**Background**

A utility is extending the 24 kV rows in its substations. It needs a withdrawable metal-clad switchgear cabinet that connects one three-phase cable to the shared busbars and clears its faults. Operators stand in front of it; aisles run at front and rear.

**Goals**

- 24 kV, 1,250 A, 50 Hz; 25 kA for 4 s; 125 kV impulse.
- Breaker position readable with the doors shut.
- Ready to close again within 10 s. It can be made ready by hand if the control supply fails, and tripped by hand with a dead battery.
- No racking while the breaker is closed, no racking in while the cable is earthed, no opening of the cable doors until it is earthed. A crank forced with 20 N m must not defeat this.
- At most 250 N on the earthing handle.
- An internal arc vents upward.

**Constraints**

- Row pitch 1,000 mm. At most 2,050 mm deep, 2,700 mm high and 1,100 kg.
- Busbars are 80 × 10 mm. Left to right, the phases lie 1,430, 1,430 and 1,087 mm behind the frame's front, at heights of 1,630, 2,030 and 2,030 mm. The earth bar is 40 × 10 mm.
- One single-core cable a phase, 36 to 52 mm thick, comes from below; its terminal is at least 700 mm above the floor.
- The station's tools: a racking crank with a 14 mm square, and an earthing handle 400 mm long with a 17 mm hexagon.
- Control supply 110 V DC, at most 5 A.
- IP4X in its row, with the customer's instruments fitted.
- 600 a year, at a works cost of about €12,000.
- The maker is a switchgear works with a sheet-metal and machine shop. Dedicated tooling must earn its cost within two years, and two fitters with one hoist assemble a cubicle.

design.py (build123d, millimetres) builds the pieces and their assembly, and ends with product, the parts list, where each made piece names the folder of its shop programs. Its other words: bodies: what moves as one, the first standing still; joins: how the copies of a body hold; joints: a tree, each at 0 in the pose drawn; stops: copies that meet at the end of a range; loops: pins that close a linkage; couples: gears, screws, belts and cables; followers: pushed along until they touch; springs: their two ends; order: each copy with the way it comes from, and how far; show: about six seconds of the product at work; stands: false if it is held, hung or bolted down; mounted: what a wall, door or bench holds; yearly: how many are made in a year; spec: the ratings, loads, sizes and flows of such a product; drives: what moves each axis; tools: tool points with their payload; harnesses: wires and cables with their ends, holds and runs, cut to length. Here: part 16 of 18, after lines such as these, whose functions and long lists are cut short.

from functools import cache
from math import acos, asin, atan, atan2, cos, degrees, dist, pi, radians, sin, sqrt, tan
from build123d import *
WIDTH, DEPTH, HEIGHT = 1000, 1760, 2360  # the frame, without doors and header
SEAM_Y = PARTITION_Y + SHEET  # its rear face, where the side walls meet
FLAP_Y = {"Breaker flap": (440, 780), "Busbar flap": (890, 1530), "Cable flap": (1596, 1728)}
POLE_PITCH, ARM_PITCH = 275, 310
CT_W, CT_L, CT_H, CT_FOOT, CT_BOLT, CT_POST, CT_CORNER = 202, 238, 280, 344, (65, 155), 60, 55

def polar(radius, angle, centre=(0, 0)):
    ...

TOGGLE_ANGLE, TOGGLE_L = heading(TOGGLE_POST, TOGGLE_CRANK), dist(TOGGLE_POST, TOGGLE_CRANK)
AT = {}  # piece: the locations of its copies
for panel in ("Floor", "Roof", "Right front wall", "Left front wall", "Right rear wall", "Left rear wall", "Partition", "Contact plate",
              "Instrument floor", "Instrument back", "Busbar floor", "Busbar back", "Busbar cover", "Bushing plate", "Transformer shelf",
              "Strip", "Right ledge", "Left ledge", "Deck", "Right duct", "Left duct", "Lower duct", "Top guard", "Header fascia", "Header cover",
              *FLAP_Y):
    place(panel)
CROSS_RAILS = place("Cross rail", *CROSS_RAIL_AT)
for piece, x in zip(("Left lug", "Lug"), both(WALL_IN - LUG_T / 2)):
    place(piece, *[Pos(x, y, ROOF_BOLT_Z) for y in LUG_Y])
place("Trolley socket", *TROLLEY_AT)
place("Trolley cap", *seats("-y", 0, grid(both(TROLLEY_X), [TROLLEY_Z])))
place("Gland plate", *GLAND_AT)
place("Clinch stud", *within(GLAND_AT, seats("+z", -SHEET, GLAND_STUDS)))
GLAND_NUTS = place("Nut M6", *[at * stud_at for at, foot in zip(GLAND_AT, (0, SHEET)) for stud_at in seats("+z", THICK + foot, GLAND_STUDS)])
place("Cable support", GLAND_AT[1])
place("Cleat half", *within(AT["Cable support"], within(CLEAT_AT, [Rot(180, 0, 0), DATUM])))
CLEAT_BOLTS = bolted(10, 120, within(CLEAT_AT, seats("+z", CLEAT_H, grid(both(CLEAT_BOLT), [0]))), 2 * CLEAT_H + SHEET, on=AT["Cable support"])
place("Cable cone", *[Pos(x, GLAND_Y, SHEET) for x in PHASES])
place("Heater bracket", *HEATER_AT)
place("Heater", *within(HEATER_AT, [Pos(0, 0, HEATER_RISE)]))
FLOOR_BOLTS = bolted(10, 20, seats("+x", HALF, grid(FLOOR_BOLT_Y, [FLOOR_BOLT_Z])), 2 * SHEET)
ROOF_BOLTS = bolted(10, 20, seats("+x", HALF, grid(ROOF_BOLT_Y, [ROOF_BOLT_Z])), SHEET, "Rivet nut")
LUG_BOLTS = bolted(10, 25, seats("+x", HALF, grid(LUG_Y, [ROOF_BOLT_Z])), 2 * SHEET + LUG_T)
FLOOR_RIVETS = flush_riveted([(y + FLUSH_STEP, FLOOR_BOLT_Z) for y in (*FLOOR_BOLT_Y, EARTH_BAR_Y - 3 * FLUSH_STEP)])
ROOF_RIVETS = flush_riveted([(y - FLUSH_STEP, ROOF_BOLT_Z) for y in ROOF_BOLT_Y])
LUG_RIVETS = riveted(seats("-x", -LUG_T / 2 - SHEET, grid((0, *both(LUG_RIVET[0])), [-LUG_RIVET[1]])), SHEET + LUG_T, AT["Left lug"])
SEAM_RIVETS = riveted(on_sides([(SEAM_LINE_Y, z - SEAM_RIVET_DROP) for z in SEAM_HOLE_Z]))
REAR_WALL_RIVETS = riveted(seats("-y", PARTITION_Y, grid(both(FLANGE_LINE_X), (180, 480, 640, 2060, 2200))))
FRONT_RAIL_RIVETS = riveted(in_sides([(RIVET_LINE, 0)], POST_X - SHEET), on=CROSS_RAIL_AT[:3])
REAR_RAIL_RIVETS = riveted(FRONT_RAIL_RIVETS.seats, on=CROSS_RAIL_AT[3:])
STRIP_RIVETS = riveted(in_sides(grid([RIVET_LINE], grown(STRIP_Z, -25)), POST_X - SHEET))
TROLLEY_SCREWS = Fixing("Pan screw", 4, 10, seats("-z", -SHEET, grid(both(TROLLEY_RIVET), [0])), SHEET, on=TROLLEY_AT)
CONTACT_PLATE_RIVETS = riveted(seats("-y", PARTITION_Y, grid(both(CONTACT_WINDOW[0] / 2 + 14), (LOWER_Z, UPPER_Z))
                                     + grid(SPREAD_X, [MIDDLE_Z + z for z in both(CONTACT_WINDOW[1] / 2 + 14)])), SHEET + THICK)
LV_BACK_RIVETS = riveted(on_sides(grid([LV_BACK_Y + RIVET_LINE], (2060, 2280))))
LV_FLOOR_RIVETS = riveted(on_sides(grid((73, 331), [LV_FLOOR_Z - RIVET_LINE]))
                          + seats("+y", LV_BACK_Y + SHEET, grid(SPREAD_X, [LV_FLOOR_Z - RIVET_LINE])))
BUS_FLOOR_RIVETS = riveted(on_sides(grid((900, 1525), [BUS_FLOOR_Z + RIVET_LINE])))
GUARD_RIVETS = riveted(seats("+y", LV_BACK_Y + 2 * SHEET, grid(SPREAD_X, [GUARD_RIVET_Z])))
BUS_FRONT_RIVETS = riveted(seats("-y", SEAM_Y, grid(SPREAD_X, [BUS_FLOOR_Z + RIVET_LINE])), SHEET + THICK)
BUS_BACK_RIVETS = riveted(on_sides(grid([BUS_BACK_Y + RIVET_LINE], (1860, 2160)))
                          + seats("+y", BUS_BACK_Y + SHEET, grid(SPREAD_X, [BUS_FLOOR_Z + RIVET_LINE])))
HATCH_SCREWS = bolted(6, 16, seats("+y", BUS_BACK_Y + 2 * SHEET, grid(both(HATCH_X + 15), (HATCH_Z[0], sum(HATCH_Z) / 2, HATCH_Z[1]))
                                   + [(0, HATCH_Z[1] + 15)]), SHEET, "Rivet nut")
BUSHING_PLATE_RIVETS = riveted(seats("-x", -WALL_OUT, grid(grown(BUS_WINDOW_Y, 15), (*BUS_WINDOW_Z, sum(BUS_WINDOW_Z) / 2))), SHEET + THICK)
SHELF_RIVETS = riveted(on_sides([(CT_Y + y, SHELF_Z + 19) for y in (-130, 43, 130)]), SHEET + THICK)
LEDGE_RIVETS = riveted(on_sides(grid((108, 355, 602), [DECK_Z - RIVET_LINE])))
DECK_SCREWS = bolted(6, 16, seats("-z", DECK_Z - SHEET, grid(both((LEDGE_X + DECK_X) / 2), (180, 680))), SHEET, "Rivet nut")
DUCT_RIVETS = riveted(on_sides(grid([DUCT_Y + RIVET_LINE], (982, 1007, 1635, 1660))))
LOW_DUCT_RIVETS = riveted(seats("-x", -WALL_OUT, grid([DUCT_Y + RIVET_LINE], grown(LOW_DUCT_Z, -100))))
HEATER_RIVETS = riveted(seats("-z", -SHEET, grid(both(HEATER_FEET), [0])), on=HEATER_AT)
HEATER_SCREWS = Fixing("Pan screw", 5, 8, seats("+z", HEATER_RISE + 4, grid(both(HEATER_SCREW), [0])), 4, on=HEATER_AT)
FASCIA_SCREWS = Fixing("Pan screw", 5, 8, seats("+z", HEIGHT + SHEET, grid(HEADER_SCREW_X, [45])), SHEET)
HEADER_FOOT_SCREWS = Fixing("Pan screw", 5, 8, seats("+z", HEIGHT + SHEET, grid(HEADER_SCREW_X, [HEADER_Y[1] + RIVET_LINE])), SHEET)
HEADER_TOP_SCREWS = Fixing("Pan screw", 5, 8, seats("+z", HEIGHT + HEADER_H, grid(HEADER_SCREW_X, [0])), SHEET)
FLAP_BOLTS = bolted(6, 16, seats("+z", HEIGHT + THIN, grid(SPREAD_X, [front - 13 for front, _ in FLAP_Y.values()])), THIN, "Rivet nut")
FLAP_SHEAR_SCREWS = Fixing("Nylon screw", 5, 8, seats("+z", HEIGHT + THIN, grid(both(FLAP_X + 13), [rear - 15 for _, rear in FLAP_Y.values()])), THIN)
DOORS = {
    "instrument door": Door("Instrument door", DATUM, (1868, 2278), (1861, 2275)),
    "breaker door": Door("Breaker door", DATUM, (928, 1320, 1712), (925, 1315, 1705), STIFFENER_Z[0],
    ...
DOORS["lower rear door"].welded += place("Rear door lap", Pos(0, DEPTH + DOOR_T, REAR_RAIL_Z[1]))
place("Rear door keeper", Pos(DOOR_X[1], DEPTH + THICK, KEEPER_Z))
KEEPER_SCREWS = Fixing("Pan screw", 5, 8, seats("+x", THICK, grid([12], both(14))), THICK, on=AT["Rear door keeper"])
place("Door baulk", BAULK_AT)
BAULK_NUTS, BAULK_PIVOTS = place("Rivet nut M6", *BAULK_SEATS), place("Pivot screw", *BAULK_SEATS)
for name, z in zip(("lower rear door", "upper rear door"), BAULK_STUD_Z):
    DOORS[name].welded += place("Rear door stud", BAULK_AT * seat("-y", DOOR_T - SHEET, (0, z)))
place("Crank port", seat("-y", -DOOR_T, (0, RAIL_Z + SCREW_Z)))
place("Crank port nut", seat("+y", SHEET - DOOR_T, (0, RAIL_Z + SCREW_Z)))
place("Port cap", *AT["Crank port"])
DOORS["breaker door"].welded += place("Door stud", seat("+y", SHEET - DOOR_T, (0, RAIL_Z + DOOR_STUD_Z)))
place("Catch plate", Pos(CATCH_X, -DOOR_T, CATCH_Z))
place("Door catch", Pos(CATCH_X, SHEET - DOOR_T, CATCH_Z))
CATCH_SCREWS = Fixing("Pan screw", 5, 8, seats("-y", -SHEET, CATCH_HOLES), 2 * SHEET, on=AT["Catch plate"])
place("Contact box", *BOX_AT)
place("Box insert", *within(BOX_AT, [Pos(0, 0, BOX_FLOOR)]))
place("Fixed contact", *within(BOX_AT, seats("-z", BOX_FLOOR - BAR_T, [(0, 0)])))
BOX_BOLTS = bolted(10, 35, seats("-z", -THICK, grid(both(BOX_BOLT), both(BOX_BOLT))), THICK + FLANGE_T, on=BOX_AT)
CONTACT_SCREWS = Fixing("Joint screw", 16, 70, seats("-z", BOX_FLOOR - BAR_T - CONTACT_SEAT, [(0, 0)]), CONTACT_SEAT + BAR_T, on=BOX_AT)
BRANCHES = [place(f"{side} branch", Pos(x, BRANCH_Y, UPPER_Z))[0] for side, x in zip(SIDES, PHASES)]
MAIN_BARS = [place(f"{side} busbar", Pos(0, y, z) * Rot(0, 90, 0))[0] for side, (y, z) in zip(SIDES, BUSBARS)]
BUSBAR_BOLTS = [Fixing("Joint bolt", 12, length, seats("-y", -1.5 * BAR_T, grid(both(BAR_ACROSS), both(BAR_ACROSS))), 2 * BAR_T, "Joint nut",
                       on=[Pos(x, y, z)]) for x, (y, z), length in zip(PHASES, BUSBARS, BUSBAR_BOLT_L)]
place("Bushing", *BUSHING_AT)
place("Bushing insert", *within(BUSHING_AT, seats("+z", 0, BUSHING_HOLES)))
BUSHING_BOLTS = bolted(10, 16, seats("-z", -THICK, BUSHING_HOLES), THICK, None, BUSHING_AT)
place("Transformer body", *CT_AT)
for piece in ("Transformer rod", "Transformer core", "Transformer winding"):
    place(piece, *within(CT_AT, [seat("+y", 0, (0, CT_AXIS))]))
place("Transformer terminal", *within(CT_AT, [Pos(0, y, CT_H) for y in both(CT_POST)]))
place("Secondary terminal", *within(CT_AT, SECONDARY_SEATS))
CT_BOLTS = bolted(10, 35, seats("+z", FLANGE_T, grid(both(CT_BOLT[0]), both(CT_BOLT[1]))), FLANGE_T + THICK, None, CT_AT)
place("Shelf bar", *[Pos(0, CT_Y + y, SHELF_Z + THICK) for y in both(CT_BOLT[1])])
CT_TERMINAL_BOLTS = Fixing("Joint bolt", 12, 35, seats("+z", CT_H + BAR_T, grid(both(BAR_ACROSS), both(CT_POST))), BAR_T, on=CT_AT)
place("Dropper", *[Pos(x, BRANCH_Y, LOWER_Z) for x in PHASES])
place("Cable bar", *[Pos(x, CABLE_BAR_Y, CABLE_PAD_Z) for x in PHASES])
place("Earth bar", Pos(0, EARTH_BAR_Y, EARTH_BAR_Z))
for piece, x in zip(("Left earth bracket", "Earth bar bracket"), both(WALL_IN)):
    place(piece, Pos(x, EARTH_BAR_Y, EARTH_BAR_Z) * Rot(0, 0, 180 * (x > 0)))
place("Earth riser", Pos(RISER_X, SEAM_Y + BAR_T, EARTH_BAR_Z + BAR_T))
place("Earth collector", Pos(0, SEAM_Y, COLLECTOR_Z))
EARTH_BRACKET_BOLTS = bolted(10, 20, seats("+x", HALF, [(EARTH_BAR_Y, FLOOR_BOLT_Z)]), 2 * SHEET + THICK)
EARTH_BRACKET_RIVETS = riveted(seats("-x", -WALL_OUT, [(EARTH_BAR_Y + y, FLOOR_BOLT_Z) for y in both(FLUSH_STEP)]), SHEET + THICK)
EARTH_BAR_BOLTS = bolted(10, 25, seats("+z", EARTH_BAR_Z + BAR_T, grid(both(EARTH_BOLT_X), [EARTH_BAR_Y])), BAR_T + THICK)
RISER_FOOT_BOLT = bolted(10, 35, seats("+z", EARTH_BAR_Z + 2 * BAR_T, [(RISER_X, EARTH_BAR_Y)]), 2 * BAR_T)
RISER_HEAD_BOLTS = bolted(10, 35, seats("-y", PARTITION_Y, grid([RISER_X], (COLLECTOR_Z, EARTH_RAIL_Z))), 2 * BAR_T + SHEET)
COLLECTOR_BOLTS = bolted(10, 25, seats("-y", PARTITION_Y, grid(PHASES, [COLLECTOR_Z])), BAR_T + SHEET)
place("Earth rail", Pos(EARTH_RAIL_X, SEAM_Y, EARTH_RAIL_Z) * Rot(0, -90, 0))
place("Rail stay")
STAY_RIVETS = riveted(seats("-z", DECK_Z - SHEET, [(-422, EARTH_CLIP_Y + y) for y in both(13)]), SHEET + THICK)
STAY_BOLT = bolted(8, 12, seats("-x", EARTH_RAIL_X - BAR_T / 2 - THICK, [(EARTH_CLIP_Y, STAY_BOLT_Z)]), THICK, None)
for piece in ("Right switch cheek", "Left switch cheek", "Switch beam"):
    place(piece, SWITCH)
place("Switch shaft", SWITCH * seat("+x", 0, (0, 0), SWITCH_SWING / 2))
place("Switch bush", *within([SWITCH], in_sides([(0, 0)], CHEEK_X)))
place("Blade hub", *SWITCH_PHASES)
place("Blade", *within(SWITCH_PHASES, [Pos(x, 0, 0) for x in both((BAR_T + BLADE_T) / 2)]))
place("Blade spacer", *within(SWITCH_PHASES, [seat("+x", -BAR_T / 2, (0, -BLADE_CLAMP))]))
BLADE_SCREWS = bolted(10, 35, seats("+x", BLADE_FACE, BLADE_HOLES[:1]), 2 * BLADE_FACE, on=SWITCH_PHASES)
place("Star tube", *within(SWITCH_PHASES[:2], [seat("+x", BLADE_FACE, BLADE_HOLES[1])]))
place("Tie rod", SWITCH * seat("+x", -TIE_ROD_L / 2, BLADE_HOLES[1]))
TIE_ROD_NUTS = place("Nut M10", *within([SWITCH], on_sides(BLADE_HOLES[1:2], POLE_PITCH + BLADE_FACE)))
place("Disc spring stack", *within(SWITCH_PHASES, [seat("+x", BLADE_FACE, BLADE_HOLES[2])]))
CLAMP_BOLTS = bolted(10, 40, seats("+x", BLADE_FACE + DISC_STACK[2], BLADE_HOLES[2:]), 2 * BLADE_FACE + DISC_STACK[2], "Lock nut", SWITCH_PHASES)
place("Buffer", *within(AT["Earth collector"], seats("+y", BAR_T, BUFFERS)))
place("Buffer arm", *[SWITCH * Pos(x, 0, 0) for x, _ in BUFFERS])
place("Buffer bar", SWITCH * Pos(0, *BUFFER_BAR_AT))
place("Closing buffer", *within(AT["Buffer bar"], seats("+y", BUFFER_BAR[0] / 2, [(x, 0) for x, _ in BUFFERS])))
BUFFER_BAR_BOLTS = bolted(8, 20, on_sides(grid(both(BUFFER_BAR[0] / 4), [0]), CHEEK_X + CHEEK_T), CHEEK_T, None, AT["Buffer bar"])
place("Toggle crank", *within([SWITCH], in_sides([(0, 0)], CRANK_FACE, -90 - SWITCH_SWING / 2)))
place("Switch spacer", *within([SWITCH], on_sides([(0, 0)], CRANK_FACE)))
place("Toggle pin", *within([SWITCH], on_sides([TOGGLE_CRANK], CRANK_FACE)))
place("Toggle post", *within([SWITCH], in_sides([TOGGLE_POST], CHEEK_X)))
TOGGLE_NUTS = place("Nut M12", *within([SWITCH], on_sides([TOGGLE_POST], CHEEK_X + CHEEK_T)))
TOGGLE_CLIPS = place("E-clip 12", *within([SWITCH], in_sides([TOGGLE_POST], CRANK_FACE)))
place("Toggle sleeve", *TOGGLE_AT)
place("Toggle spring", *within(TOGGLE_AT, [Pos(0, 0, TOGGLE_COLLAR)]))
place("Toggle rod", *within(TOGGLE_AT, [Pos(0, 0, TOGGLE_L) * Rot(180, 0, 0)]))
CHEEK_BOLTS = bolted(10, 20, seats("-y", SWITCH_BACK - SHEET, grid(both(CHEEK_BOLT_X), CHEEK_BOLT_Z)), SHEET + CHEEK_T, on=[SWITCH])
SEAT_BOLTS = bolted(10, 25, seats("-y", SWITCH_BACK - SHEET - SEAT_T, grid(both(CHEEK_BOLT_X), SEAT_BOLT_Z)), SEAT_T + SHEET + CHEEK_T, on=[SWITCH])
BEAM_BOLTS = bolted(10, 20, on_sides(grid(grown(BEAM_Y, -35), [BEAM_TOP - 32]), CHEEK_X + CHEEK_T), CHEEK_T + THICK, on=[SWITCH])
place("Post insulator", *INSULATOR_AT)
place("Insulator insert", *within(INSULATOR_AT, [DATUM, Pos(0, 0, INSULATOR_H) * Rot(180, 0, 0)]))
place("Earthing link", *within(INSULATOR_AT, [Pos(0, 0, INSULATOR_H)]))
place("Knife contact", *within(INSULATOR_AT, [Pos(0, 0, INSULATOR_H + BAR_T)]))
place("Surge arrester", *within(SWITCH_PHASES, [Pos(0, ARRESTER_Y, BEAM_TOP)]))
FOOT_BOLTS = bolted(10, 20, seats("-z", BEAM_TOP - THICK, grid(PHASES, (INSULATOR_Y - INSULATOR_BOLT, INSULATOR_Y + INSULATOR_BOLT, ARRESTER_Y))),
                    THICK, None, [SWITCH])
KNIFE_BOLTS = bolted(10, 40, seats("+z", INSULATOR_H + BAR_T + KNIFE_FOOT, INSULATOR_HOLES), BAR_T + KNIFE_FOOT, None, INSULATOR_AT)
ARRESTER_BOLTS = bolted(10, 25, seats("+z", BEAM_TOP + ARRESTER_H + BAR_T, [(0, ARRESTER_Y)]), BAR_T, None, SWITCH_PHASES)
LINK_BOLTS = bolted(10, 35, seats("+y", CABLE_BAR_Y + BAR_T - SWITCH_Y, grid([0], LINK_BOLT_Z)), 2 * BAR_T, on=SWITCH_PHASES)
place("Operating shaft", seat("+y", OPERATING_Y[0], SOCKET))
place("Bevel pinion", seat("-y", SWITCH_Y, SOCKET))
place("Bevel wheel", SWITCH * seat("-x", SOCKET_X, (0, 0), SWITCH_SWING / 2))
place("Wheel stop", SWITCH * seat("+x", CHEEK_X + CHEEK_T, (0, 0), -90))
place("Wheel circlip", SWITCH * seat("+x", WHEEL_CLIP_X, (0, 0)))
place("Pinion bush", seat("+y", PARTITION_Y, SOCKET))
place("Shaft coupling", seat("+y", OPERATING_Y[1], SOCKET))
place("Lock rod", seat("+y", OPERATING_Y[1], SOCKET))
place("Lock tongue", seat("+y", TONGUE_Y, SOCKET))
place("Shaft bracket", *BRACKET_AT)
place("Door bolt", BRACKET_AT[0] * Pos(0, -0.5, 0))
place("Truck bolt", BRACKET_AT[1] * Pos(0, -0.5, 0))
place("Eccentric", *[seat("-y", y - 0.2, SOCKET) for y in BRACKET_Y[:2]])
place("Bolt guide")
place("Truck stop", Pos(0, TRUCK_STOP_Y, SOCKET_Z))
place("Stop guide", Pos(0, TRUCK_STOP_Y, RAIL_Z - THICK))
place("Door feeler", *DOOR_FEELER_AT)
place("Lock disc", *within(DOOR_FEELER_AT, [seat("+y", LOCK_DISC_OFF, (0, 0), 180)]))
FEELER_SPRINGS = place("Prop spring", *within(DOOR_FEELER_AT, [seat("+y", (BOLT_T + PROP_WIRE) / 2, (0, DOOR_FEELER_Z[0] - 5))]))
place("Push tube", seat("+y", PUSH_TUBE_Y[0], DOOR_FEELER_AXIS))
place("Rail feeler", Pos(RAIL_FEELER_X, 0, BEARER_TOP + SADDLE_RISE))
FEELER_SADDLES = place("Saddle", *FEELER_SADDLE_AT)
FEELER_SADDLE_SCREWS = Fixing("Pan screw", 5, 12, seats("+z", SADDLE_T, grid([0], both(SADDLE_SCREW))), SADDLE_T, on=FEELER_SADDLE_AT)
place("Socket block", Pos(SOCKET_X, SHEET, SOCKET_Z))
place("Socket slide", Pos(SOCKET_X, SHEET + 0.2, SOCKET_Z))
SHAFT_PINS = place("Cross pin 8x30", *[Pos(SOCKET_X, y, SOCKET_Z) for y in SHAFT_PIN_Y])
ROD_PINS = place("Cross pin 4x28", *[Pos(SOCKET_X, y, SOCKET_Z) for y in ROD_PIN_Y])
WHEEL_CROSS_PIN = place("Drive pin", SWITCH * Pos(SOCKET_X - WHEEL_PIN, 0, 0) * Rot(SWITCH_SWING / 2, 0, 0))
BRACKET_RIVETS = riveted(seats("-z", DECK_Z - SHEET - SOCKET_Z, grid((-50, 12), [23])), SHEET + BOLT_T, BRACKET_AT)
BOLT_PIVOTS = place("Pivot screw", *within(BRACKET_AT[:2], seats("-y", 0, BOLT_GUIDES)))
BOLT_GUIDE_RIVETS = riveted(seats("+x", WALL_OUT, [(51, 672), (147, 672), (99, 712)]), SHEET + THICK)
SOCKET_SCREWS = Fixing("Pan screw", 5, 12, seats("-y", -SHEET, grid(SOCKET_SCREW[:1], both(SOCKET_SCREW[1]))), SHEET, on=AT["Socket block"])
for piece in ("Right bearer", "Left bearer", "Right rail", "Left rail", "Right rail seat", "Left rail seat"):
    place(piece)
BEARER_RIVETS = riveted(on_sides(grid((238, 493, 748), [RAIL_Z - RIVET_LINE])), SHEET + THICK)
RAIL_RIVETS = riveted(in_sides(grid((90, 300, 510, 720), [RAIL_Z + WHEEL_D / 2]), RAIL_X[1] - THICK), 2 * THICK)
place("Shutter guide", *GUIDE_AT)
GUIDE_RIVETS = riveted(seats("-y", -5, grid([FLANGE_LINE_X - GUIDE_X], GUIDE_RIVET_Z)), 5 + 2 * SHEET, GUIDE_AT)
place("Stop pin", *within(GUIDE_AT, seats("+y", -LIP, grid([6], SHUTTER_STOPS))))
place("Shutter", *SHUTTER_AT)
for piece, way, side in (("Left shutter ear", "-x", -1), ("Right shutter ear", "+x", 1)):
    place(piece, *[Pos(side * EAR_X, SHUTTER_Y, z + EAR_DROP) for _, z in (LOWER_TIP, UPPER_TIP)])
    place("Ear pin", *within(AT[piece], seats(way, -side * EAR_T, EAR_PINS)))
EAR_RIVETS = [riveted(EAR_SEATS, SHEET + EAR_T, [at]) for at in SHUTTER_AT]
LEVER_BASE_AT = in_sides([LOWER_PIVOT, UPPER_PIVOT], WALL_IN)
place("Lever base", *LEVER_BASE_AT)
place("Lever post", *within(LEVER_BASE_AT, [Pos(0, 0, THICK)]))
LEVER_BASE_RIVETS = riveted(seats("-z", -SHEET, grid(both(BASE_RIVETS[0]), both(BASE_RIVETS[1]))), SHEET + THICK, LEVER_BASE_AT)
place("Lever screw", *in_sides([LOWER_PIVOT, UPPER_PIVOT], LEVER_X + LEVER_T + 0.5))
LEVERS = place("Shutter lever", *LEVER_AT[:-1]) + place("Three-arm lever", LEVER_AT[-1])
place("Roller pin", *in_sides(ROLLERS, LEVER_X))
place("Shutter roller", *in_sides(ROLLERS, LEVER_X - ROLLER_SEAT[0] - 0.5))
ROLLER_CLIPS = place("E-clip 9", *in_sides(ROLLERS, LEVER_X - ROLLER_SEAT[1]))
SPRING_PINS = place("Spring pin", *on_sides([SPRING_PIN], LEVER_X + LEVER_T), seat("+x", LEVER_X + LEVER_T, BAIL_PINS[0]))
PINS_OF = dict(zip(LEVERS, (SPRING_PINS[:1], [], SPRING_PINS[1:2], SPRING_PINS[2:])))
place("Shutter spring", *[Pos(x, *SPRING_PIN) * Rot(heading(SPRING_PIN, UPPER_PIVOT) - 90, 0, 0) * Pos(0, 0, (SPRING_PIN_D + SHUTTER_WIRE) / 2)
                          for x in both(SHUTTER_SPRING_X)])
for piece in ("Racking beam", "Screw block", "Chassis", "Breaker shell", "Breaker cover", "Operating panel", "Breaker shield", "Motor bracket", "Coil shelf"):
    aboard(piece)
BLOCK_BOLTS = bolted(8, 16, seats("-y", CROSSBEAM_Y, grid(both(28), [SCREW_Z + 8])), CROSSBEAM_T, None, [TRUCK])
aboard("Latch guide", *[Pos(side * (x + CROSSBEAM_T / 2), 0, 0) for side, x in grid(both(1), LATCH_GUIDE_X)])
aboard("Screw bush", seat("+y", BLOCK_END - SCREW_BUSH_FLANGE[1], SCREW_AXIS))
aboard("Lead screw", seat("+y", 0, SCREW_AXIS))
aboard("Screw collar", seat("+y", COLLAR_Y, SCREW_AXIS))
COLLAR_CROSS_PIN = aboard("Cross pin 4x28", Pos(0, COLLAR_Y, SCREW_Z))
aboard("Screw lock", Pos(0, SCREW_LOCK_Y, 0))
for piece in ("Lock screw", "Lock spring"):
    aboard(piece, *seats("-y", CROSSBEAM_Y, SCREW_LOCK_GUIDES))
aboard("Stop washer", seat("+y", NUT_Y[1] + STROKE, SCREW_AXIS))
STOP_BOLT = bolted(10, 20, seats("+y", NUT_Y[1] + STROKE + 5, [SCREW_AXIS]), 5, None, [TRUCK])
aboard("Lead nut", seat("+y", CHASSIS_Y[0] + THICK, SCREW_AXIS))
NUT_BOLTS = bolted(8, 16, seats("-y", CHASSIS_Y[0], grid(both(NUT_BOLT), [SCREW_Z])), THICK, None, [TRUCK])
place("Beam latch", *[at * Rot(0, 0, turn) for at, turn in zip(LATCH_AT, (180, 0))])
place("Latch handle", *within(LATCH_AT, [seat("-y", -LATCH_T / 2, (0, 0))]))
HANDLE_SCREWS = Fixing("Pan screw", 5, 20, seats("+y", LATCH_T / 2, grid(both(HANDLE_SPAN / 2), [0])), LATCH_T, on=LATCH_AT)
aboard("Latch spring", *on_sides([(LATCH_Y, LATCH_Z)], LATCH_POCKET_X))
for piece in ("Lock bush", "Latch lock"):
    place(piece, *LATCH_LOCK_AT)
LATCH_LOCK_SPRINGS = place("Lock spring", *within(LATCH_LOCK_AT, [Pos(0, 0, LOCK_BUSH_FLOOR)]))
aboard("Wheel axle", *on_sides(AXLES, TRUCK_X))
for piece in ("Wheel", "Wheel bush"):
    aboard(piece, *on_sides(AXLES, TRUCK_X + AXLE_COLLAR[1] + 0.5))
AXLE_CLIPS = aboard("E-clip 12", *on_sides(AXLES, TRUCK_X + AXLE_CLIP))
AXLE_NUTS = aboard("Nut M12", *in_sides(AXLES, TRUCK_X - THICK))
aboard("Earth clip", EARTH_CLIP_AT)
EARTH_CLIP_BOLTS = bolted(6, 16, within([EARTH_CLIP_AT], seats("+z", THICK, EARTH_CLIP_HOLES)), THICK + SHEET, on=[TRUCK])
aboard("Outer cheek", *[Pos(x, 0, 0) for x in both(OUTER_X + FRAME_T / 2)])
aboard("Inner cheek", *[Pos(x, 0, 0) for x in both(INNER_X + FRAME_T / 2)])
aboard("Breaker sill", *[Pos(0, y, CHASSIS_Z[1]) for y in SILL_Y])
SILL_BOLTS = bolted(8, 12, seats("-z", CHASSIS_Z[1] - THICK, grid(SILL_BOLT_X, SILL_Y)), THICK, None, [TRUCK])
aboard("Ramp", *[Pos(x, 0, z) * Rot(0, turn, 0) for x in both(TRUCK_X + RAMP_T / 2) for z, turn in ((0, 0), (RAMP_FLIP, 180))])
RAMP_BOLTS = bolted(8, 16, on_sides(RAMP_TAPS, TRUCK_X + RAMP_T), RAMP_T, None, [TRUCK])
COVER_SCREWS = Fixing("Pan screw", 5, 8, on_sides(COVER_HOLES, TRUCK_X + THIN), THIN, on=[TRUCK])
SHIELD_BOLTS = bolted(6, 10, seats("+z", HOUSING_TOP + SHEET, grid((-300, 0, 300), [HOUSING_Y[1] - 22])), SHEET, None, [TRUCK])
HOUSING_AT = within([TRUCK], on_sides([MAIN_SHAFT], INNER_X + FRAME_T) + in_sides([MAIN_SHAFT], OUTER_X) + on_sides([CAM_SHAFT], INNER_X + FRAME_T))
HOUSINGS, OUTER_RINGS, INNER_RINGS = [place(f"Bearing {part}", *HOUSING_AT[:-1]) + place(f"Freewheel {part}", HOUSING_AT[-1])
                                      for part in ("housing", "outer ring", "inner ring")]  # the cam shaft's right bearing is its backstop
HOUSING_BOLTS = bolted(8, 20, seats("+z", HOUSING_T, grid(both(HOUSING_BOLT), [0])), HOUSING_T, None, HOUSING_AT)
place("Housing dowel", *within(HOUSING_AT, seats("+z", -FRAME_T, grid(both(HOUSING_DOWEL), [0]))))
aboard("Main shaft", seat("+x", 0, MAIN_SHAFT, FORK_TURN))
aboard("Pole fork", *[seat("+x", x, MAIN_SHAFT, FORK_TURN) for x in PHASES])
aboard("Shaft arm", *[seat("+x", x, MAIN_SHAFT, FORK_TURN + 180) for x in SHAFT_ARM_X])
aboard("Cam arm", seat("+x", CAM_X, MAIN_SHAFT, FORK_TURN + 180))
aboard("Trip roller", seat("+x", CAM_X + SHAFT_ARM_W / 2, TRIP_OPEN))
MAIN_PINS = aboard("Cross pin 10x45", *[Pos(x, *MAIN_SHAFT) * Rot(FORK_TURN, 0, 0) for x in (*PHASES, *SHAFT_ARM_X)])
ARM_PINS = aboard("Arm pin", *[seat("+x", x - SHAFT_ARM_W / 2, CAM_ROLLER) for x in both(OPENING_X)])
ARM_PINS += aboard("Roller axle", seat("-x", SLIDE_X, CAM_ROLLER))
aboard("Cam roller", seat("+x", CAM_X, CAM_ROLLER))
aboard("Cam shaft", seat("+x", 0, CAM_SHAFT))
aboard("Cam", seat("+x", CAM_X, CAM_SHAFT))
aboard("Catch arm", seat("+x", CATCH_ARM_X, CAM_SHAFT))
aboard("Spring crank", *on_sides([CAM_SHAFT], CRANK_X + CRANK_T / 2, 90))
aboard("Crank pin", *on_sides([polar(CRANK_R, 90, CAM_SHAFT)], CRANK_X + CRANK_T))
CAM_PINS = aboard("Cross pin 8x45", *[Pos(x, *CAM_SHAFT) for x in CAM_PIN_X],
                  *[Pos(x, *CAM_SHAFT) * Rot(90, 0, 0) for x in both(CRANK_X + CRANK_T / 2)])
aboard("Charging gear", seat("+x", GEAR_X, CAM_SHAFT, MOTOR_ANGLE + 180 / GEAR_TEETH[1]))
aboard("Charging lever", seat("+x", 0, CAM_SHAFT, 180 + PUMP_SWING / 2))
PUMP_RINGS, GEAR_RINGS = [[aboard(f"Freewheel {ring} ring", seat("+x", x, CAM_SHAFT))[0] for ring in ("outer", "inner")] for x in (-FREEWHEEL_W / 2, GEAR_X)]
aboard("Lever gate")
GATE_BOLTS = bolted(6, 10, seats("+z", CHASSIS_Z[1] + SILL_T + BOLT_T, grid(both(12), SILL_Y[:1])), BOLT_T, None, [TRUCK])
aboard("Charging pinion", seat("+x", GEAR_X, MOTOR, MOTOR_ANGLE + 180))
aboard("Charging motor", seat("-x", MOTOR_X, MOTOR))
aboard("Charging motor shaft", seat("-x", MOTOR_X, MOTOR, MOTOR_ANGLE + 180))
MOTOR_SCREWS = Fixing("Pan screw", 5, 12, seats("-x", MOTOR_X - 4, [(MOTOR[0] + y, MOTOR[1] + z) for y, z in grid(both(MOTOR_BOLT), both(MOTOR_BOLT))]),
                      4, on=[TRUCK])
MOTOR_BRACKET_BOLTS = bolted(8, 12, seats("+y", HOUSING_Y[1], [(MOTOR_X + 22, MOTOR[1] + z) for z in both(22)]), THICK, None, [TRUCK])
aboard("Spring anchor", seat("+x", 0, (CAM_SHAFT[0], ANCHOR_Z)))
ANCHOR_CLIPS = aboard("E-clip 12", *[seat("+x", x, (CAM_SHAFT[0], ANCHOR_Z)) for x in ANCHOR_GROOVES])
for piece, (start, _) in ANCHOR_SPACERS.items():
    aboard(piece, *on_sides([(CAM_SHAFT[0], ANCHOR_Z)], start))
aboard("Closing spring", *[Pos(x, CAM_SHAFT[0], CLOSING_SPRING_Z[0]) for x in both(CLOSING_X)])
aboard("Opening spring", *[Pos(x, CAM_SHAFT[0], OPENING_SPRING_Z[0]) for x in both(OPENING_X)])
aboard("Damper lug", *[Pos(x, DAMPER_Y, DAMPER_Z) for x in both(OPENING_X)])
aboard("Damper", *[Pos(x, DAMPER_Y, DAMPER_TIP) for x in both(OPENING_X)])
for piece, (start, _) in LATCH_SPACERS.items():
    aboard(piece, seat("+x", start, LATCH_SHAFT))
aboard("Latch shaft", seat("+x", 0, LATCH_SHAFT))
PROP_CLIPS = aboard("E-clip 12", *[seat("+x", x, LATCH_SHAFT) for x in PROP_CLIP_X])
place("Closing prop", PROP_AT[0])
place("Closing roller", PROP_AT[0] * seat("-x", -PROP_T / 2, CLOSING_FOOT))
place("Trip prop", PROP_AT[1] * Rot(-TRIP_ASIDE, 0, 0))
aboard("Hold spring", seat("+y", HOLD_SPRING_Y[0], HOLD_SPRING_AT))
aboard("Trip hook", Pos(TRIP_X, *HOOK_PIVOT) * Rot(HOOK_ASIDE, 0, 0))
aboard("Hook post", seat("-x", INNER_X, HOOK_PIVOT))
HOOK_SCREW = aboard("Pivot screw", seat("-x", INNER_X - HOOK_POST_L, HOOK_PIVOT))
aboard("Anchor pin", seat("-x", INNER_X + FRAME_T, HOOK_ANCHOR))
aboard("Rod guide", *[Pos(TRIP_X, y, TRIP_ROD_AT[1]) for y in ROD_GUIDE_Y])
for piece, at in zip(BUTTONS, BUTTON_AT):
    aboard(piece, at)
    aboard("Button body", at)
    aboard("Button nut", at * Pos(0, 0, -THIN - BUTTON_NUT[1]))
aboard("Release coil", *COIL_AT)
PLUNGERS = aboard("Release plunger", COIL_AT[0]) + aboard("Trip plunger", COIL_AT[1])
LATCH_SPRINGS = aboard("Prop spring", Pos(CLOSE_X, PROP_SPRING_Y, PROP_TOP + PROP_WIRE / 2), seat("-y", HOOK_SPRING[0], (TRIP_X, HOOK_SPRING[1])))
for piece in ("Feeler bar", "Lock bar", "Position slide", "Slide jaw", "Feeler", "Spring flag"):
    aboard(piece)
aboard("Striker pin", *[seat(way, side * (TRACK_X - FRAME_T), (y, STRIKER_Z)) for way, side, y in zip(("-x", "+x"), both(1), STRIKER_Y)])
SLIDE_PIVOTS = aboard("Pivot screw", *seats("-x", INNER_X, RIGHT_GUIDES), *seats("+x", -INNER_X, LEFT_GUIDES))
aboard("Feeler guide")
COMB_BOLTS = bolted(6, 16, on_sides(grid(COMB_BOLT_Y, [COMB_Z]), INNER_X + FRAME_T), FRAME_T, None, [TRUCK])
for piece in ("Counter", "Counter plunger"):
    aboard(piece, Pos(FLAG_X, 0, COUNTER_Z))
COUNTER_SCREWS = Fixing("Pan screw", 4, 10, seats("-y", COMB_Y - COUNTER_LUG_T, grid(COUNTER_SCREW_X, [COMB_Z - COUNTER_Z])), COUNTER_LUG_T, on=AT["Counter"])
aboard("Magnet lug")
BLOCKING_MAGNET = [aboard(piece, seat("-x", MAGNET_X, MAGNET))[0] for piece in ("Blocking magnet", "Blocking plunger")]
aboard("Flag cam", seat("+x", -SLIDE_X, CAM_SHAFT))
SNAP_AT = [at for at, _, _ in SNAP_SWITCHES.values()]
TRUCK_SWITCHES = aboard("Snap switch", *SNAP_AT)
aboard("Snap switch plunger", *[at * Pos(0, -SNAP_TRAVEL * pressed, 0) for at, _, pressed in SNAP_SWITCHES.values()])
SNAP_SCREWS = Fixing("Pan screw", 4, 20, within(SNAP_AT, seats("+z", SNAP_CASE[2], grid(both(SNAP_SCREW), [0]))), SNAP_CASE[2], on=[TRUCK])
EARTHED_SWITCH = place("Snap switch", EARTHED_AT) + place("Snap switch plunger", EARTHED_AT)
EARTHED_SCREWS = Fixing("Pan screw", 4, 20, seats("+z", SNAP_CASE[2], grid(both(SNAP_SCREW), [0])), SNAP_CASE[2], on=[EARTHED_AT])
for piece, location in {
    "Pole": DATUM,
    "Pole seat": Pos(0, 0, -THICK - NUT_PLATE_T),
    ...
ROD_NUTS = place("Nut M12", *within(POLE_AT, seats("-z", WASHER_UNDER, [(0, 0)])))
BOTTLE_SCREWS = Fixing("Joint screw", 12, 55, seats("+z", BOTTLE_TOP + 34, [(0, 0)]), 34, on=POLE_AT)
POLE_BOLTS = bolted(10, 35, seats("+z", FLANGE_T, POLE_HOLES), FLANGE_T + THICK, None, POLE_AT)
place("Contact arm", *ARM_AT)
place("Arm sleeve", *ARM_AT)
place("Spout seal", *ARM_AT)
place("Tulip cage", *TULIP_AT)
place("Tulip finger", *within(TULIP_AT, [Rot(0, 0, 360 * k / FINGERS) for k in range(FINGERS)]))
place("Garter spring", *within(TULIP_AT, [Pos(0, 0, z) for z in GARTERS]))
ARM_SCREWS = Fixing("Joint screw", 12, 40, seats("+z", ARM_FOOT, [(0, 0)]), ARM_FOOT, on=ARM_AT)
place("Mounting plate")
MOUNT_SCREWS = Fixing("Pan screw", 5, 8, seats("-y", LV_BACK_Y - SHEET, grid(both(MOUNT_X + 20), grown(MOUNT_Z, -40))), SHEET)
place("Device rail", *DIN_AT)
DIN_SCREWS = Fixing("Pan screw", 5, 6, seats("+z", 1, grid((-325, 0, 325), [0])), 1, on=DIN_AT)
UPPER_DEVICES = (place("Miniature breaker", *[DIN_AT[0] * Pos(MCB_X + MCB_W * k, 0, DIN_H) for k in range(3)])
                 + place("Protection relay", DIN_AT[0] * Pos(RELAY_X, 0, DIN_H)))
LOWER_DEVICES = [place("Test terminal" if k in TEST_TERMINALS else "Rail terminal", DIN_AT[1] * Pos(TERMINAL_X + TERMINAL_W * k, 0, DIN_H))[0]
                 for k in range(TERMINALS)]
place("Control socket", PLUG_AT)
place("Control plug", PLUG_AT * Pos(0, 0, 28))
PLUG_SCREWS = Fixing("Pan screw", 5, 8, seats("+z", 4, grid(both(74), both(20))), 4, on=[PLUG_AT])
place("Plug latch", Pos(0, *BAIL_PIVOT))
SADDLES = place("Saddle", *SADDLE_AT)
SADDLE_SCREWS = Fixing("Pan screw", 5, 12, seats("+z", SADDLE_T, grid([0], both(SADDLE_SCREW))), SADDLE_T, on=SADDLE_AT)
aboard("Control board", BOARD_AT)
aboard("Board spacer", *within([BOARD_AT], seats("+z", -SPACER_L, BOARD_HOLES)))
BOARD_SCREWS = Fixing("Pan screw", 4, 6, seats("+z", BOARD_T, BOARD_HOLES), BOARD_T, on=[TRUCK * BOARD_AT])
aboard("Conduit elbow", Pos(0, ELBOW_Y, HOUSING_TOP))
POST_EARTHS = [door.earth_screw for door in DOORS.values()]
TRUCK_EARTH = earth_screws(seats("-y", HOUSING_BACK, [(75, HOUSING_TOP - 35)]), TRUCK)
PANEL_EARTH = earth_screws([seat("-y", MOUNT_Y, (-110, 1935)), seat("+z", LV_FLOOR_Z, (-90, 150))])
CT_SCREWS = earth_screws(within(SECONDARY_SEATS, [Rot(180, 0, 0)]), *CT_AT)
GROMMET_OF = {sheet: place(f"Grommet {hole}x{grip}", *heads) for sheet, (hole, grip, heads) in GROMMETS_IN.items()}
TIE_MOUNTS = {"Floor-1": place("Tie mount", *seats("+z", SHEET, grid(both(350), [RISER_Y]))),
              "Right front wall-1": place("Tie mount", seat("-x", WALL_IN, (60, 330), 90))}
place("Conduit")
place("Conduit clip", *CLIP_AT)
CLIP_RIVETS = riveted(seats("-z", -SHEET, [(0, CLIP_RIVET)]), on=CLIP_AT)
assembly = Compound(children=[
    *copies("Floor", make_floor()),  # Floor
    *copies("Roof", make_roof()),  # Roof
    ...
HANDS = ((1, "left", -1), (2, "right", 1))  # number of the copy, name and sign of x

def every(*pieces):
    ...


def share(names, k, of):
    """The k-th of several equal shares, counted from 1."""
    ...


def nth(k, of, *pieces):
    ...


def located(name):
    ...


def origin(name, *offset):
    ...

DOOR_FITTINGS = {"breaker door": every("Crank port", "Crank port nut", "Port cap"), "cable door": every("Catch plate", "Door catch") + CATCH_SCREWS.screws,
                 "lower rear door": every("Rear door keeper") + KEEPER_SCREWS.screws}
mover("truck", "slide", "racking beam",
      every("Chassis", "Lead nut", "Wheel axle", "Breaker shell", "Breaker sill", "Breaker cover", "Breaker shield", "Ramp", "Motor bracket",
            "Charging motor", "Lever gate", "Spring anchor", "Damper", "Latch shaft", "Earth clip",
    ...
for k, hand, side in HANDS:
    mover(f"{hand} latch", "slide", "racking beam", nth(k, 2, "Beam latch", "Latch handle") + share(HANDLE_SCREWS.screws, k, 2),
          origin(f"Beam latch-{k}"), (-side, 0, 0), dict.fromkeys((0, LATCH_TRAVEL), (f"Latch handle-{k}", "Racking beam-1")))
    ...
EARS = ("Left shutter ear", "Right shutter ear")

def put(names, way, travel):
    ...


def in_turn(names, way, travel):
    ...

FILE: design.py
def lowered(*pieces):
    """From above, while the roof is still off."""
    return [step for piece in pieces for step in put(every(piece) if piece in AT else [piece], "+z", HEIGHT)]


def steered(names, *moves, **more):
    return [{"put": names, "path": [list(move) for move in moves], **more}]


def axial(names, travel, *then):
    """Each along its own z, from that side if the travel is positive; a step for each direction. then: the way on to the outside."""
    ways = {}
    for name in names:
        ways.setdefault(tuple(round(c * travel, 4) + 0 for c in Plane(located(name)).z_dir), []).append(name)
    return [step for move, alike in ways.items() for step in steered(alike, move, *then)]


def fasten(*fixings, k=1, of=1, screws=(), nuts=()):
    return [step for fixing in fixings for step in axial(share(fixing.screws, k, of), fixing.length + 1, *screws)
            + axial(share(fixing.nuts, k, of) if fixing.nut != "Rivet nut" else [], fixing.length - fixing.grip + 1, *nuts)]


def first(*names):
    return [{"put": list(names)}]


def group(name, *steps):
    return [{"group": name, "steps": sum(steps, [])}]


def grommets_in(*sheets):
    return axial([grommet for sheet in every(*sheets) for grommet in GROMMET_OF[sheet]], 12)


def shell_steps():
    return (group("floor", first("Floor-1"), axial(every("Clinch stud"), -20)) + first("@floor")
            + group("glands", first("Gland plate-1"), put(every("Cable cone"), "-y", 60), put(["Gland plate-2"], "-y", 60))
            + lowered("@glands", "Cable support") + axial(GLAND_NUTS, 12)
            + put(every("Cleat half")[::2], "+y", 50) + put(every("Cleat half")[1::2], "+y", 50) + fasten(CLEAT_BOLTS)
            + lowered("Left front wall", "Right front wall", "Partition", "Left rear wall", "Right rear wall")
            + fasten(FLOOR_BOLTS, FLOOR_RIVETS, SEAM_RIVETS, REAR_WALL_RIVETS)
            + put(every("Hinge base"), "-x", 50) + axial([screw for door in DOORS.values() for screw in door.post_screws.screws], 30)
            + lowered("Earth bar bracket") + axial(EARTH_BRACKET_BOLTS.screws, 25) + axial(EARTH_BRACKET_BOLTS.nuts, 150)
            + steered(["Left earth bracket-1"], (10, 0, 0), (0, -120, 0)) + fasten(EARTH_BRACKET_RIVETS)
            + lowered("Lower duct", "Bolt guide") + fasten(LOW_DUCT_RIVETS, BOLT_GUIDE_RIVETS)
            + put(["Conduit-1"], "+x", 100) + axial(every("Conduit clip"), 50) + fasten(CLIP_RIVETS)
            + lowered("Left ledge", "Right ledge") + fasten(LEDGE_RIVETS)
            + lowered("Earth bar", "Earth collector") + put(["Earth rail-1"], "+y", 460) + lowered("Earth riser")
            + fasten(EARTH_BAR_BOLTS, RISER_FOOT_BOLT, RISER_HEAD_BOLTS, COLLECTOR_BOLTS) + axial(every("Buffer"), 20)
            + lowered("Rail stay") + fasten(STAY_RIVETS, STAY_BOLT)
            + grommets_in("Left ledge", "Partition") + axial(every("Tie mount"), 200) + fasten(*POST_EARTHS[2:]))


def interlock_steps():
    feelers = []
    for k, bracket, out in ((1, "Shaft bracket-1", -1), (2, "Shaft bracket-3", 1)):
        feelers += (group(f"door feeler {k}", first(bracket), steered([f"Door feeler-{k}"], (0, 42 * out, 0), (0, 0, 12), (0, 60 * out, 0)),
                          put([FEELER_SPRINGS[k - 1]], "+x", 40)) + steered([f"@door feeler {k}"], (0, -60 * out, 0), (0, 0, HEIGHT)))
    return (in_turn(every("Socket slide", "Socket block"), "+y", 100) + fasten(SOCKET_SCREWS)
            + feelers + lowered("Shaft bracket-2") + fasten(BRACKET_RIVETS, screws=[(0, 0, -30), (-200, 0, 0)])
            + group("truck bolt", first("Truck bolt-1"), put(["Truck stop-1"], "-y", 20))
            + lowered("Door bolt", "@truck bolt", "Lock disc") + axial(BOLT_PIVOTS, 12) + steered(every("Eccentric"), (0, -6, 0), (0, 0, HEIGHT))
            + put(EARTHED_SWITCH, "-x", 60) + fasten(EARTHED_SCREWS)
            + group("rail seat", first("Right rail seat-1"), axial(["Pinion bush-1"], 20))
            + steered(["@rail seat"], (0, -5, 0), (-10, 0, 0), (0, 0, HEIGHT)) + lowered("Left rail seat")
            + put(["Bevel pinion-1"], "+y", 60) + put(["Operating shaft-1"], "+y", DEPTH) + put(["Shaft coupling-1"], "+y", 30)
            + in_turn(every("Lock rod", "Lock tongue"), "+y", 820) + put(["Push tube-1"], "+y", 950) + axial(SHAFT_PINS + ROD_PINS, 35)
            + steered(every("Shutter guide"), (0, -5, 0), (0, 0, HEIGHT)) + fasten(GUIDE_RIVETS))


def earthing_switch_steps():
    insulators, toggles = [], []
    for k in (1, 2, 3):
        insulators += (group(f"insulator {k}", first(*nth(k, 3, "Insulator insert")), put([f"Post insulator-{k}"], "+x", 100))
                       + put([f"@insulator {k}"], "+z", 100))
    for k, hand, side in HANDS:
        along, out = (0, *polar(1, TOGGLE_ANGLE)), (side, 0, 0)
        toggles += (group(f"{hand} toggle", first(f"Toggle sleeve-{k}"), in_turn(nth(k, 2, "Toggle spring", "Toggle rod"), along, 160),
                          put([f"Toggle post-{k}"], out, 30), put([TOGGLE_CLIPS[k - 1]], "-y", 30))
                    + in_turn([*nth(k, 2, "Toggle crank", "Switch spacer"), f"@{hand} toggle", f"Toggle pin-{k}"], out, 100)
                    + group(f"{hand} cheek", first(f"{hand.title()} switch cheek-1"), axial(["Wheel stop-1"] * (side > 0), 20),
                        axial([f"Switch bush-{k}"], 20))
                    + put([f"@{hand} cheek"], out, 100))
    return (group("earthing switch", first("Switch shaft-1"), in_turn(sorted(every("Blade hub", "Buffer arm"), key=origin), "+x", 800),
                  put(every("Blade")[::2], "-z", 100), put(every("Blade spacer"), "-z", 100), put(every("Blade")[1::2], "-z", 100),
                  axial(every("Disc spring stack"), 20), fasten(BLADE_SCREWS, CLAMP_BOLTS), put(every("Star tube"), "+y", 100),
                  put(["Tie rod-1"], "-x", 800), axial(TIE_ROD_NUTS, 20), toggles, axial(TOGGLE_NUTS, 20),
                  axial(WHEEL_CROSS_PIN, 70), in_turn(every("Bevel wheel", "Wheel circlip"), "+x", 60),
                  group("buffer bar", first("Buffer bar-1"), axial(every("Closing buffer"), 20)), put(["@buffer bar"], "+z", 60), fasten(BUFFER_BAR_BOLTS),
                  put(["Switch beam-1"], "+y", 250), fasten(BEAM_BOLTS), insulators,
                  put(every("Surge arrester"), "+z", 320), fasten(FOOT_BOLTS), put(every("Earthing link"), "+z", 200),
                  put(every("Knife contact"), "+z", 200), fasten(KNIFE_BOLTS, ARRESTER_BOLTS))
            + steered(["@earthing switch"], (-15, 15, 0), (0, 0, HEIGHT))
            + [step for k, _, side in HANDS for step in fasten(CHEEK_BOLTS, k=k, of=2, screws=[(-100 * side, 0, 0)])] + fasten(SEAT_BOLTS))


def contact_box_steps(k, bar, way):
    return (group(f"contact box {k}", first(f"Box insert-{k}"), put([f"Contact box-{k}"], "-y", 50), put([bar], way, 220),
                  axial([f"Fixed contact-{k}"], 280), axial([CONTACT_SCREWS.screws[k - 1]], 320))
            + steered([f"@contact box {k}"], (0, 25, 0), (60, 0, 0), (0, 0, HEIGHT)))


def main_circuit_steps():
    lower, upper, transformers, bushings = [], [], [], []
    for k in (1, 2, 3):
        lower += contact_box_steps(k + 3, f"Dropper-{k}", "-z")
        upper += contact_box_steps(k, BRANCHES[k - 1], "+z")
        bushings += (group(f"bushing {k}", first(*nth(k, 3, "Bushing insert")), put([f"Bushing-{k}"], "+x", 200))
                     + steered([f"@bushing {k}"], (300, 0, 0), (0, 0, HEIGHT)))
        rear, front = nth(k, 3, "Transformer terminal")
        transformers += (group(f"transformer {k}", first(f"Transformer core-{k}"), [{"put": [f"Transformer winding-{k}"], "in_place": "wound"}],
                               put(nth(k, 3, "Secondary terminal"), "+y", 20), in_turn([f"Transformer rod-{k}", rear], "+y", 120),
                               put([front], "-y", 120), put([f"Transformer body-{k}"], "+z", CT_H)) + put([f"@transformer {k}"], "-z", 100))
    between = [(POLE_PITCH / 3, 0, 0)]
    return (lowered("Contact plate") + fasten(CONTACT_PLATE_RIVETS) + lower + fasten(BOX_BOLTS, k=2, of=2)
            + lowered("Cable bar") + fasten(LINK_BOLTS, nuts=between)
            + group("transformers", first("Transformer shelf-1"), put(every("Shelf bar"), "+z", 50), transformers, fasten(CT_BOLTS, CT_SCREWS))
            + lowered("@transformers") + fasten(SHELF_RIVETS) + fasten(CT_TERMINAL_BOLTS, screws=between)
            + steered(["Busbar floor-1"], (0, 20, 0), (0, 0, HEIGHT)) + fasten(BUS_FLOOR_RIVETS, BUS_FRONT_RIVETS)
            + lowered("Bushing plate") + fasten(BUSHING_PLATE_RIVETS) + bushings + fasten(BUSHING_BOLTS)
            + upper + fasten(BOX_BOLTS, k=1, of=2, nuts=[(0, 300, 0), (0, 0, 50), (WIDTH, 0, 0)])
            + put(MAIN_BARS, "-x", 1100) + fasten(*BUSBAR_BOLTS)
            + lowered("Busbar back") + fasten(BUS_BACK_RIVETS) + axial(HATCH_SCREWS.nuts, 20) + put(["Busbar cover-1"], "+y", 200) + fasten(HATCH_SCREWS))


def shutter_steps():
    steps = (group("deck", first("Deck-1"), axial(DECK_SCREWS.nuts, 20)) + put(["@deck"], "-y", SEAM_Y) + fasten(DECK_SCREWS)
             + lowered("Left bearer", "Right bearer") + fasten(BEARER_RIVETS)
             + grommets_in("Left bearer") + group("right rail", first("Right rail-1"), put(["Stop guide-1"], "-z", 30))
             + lowered("Left rail", "@right rail") + fasten(RAIL_RIVETS)
             + steered(["Rail feeler-1"], (0, 30, 0), (0, 0, HEIGHT)) + axial(FEELER_SADDLES, 30) + fasten(FEELER_SADDLE_SCREWS)
             + lowered("Left duct", "Right duct") + fasten(DUCT_RIVETS) + grommets_in("Left duct"))
    for k in (1, 2):
        steps += (group(f"shutter {k}", first(f"Shutter-{k}"), put(nth(k, 2, *EARS), "-y", 40), fasten(EAR_RIVETS[k - 1]),
                        axial(nth(k, 4, "Ear pin") + nth(k + 2, 4, "Ear pin"), 20))
                  + lowered(f"@shutter {k}"))
    for k, base in enumerate(LEVER_BASE_AT, 1):
        steps += group(f"lever post {k}", first(f"Lever base-{k}"), axial([f"Lever post-{k}"], 20)) + put([f"@lever post {k}"], tuple(Plane(base).z_dir), 100)
    steps += axial(every("Stop pin"), -80) + fasten(LEVER_BASE_RIVETS)
    for k, _, side in HANDS:
        inward = (-150 * side, 0, 0)
        for arm, roller_pin in zip(share(LEVERS, k, 2), nth(k, 2, "Roller pin")):
            steps += (group(arm.lower(), first(arm), axial([roller_pin, *PINS_OF[arm]], 20))
                      + steered([f"@{arm.lower()}"], -60 * Plane(located(arm)).x_dir, inward))
        steps += steered([f"Shutter spring-{k}"], (0, -200, -40), inward)
    return (steps + axial(every("Lever screw"), 80) + axial(every("Shutter roller"), 30) + put(ROLLER_CLIPS, "-y", 30)
            + axial(every("Heater bracket"), 100) + fasten(HEATER_RIVETS) + axial(every("Heater"), 100) + fasten(HEATER_SCREWS))


def top_steps():
    below = [(0, 0, -150), (-100, 0, 0), (0, -250, 0)]
    return (lowered("Instrument floor", "Instrument back") + fasten(LV_FLOOR_RIVETS, LV_BACK_RIVETS) + grommets_in("Instrument floor")
            + lowered("Top guard") + fasten(GUARD_RIVETS)
            + group("mounting plate", first("Mounting plate-1"), axial(every("Device rail"), 20), fasten(DIN_SCREWS),
                    put(UPPER_DEVICES + LOWER_DEVICES[::2], "-y", 20), put(LOWER_DEVICES[1::2], "-y", 60))
            + put(["@mounting plate"], "-y", 400) + fasten(MOUNT_SCREWS) + axial(["Control socket-1"], 50) + fasten(PLUG_SCREWS, PANEL_EARTH)
            + steered(["Plug latch-1"], (0, 60, 0), (-60, 0, 0), (0, 0, -100))
            + axial(SADDLES, 30, *below) + fasten(SADDLE_SCREWS, screws=below)
            + group("strip", first("Strip-1"), axial(every("Trolley socket"), 35), fasten(TROLLEY_SCREWS),
                    axial(every("Trolley cap"), 20)) + put(["@strip"], "-y", 50)
            + put(CROSS_RAILS[:3], "-y", 50) + put(CROSS_RAILS[3:], "+y", 50)
            + axial(FRONT_RAIL_RIVETS.screws + STRIP_RIVETS.screws, 150) + axial(REAR_RAIL_RIVETS.screws, 150)
            + axial(ROOF_BOLTS.nuts, 20) + put(["Roof-1"], "+z", 100) + fasten(ROOF_BOLTS, ROOF_RIVETS)
            + put(every("Lug", "Left lug"), "+z", 100) + fasten(LUG_RIVETS) + axial(LUG_BOLTS.screws, 30)
            + axial(LUG_BOLTS.nuts[::2], 150, (0, 0, 100)) + axial(LUG_BOLTS.nuts[1::2], 150, (0, -60, 0), (0, 0, 100))
            + axial(FLAP_BOLTS.nuts, 20) + put(every(*FLAP_Y, "Header fascia"), "+z", 100)
            + fasten(FLAP_BOLTS, FLAP_SHEAR_SCREWS, FASCIA_SCREWS) + grommets_in("Roof") + steered(["Header cover-1"], (WIDTH + 10, 0, 0))
            + fasten(HEADER_FOOT_SCREWS, HEADER_TOP_SCREWS, *POST_EARTHS[:2]))


def pole_steps(k):
    return (group(f"pole {k}", first(*nth(k, 3, "Interrupter bottle", "Interrupter stem")), put([f"Upper terminal-{k}"], "+z", 30),
                  fasten(BOTTLE_SCREWS, k=k, of=3), in_turn(nth(k, 3, "Stem sleeve", "Lower terminal"), "-z", 60), put([f"Pole-{k}"], "+z", 600),
                  group(f"drive rod {k}", first(*nth(k, 3, "Contact stem", "Rod foot")), put([f"Drive rod-{k}"], "+x", 60)),
                  in_turn([f"Contact band-{k}", f"@drive rod {k}"], "-z", 300))
            + put([f"@pole {k}"], "+z", 600))


def bearing_steps(k, way, travel):
    return (group(f"bearing {k}", first(HOUSINGS[k - 1]), put([OUTER_RINGS[k - 1], INNER_RINGS[k - 1]], tuple(-Plane(HOUSING_AT[k - 1]).z_dir), 20))
            + put([f"@bearing {k}"], way, travel))


def snap_switch_steps(*numbers):
    return [step for k in numbers for step in axial([f"Snap switch-{k}", f"Snap switch plunger-{k}"], 20) + fasten(SNAP_SCREWS, k=k, of=len(SNAP_AT))]


def main_shaft_steps():
    """Built on the bench, and lifted into the frame."""
    ends = []
    for k, fork, way in ((1, "Pole fork-1", "-x"), (2, "Pole fork-3", "+x")):
        ends += bearing_steps(k, way, 300) + in_turn([f"Shaft arm-{k}", fork], way, 200) + bearing_steps(k + 2, way, 30)
    return (group("main shaft", first("Main shaft-1"), put(["Cam arm-1"], "+x", 400), put(["Pole fork-2"], "-x", 420), put(["Cam roller-1"], "+z", 50),
                  axial(ARM_PINS[2:], -80), axial(["Trip roller-1"], 30), ends, axial(ARM_PINS[:2], -50), axial(MAIN_PINS, -80))
            + put(every("Contact spring"), "-z", 200) + put(every("Spring collar"), "-z", 200) + put(["@main shaft"], "-z", 150)
            + axial(every("Housing dowel")[:8] + HOUSING_BOLTS.screws[:8], 25) + put(every("Rod washer"), "-z", 100) + put(ROD_NUTS, "-z", 100))
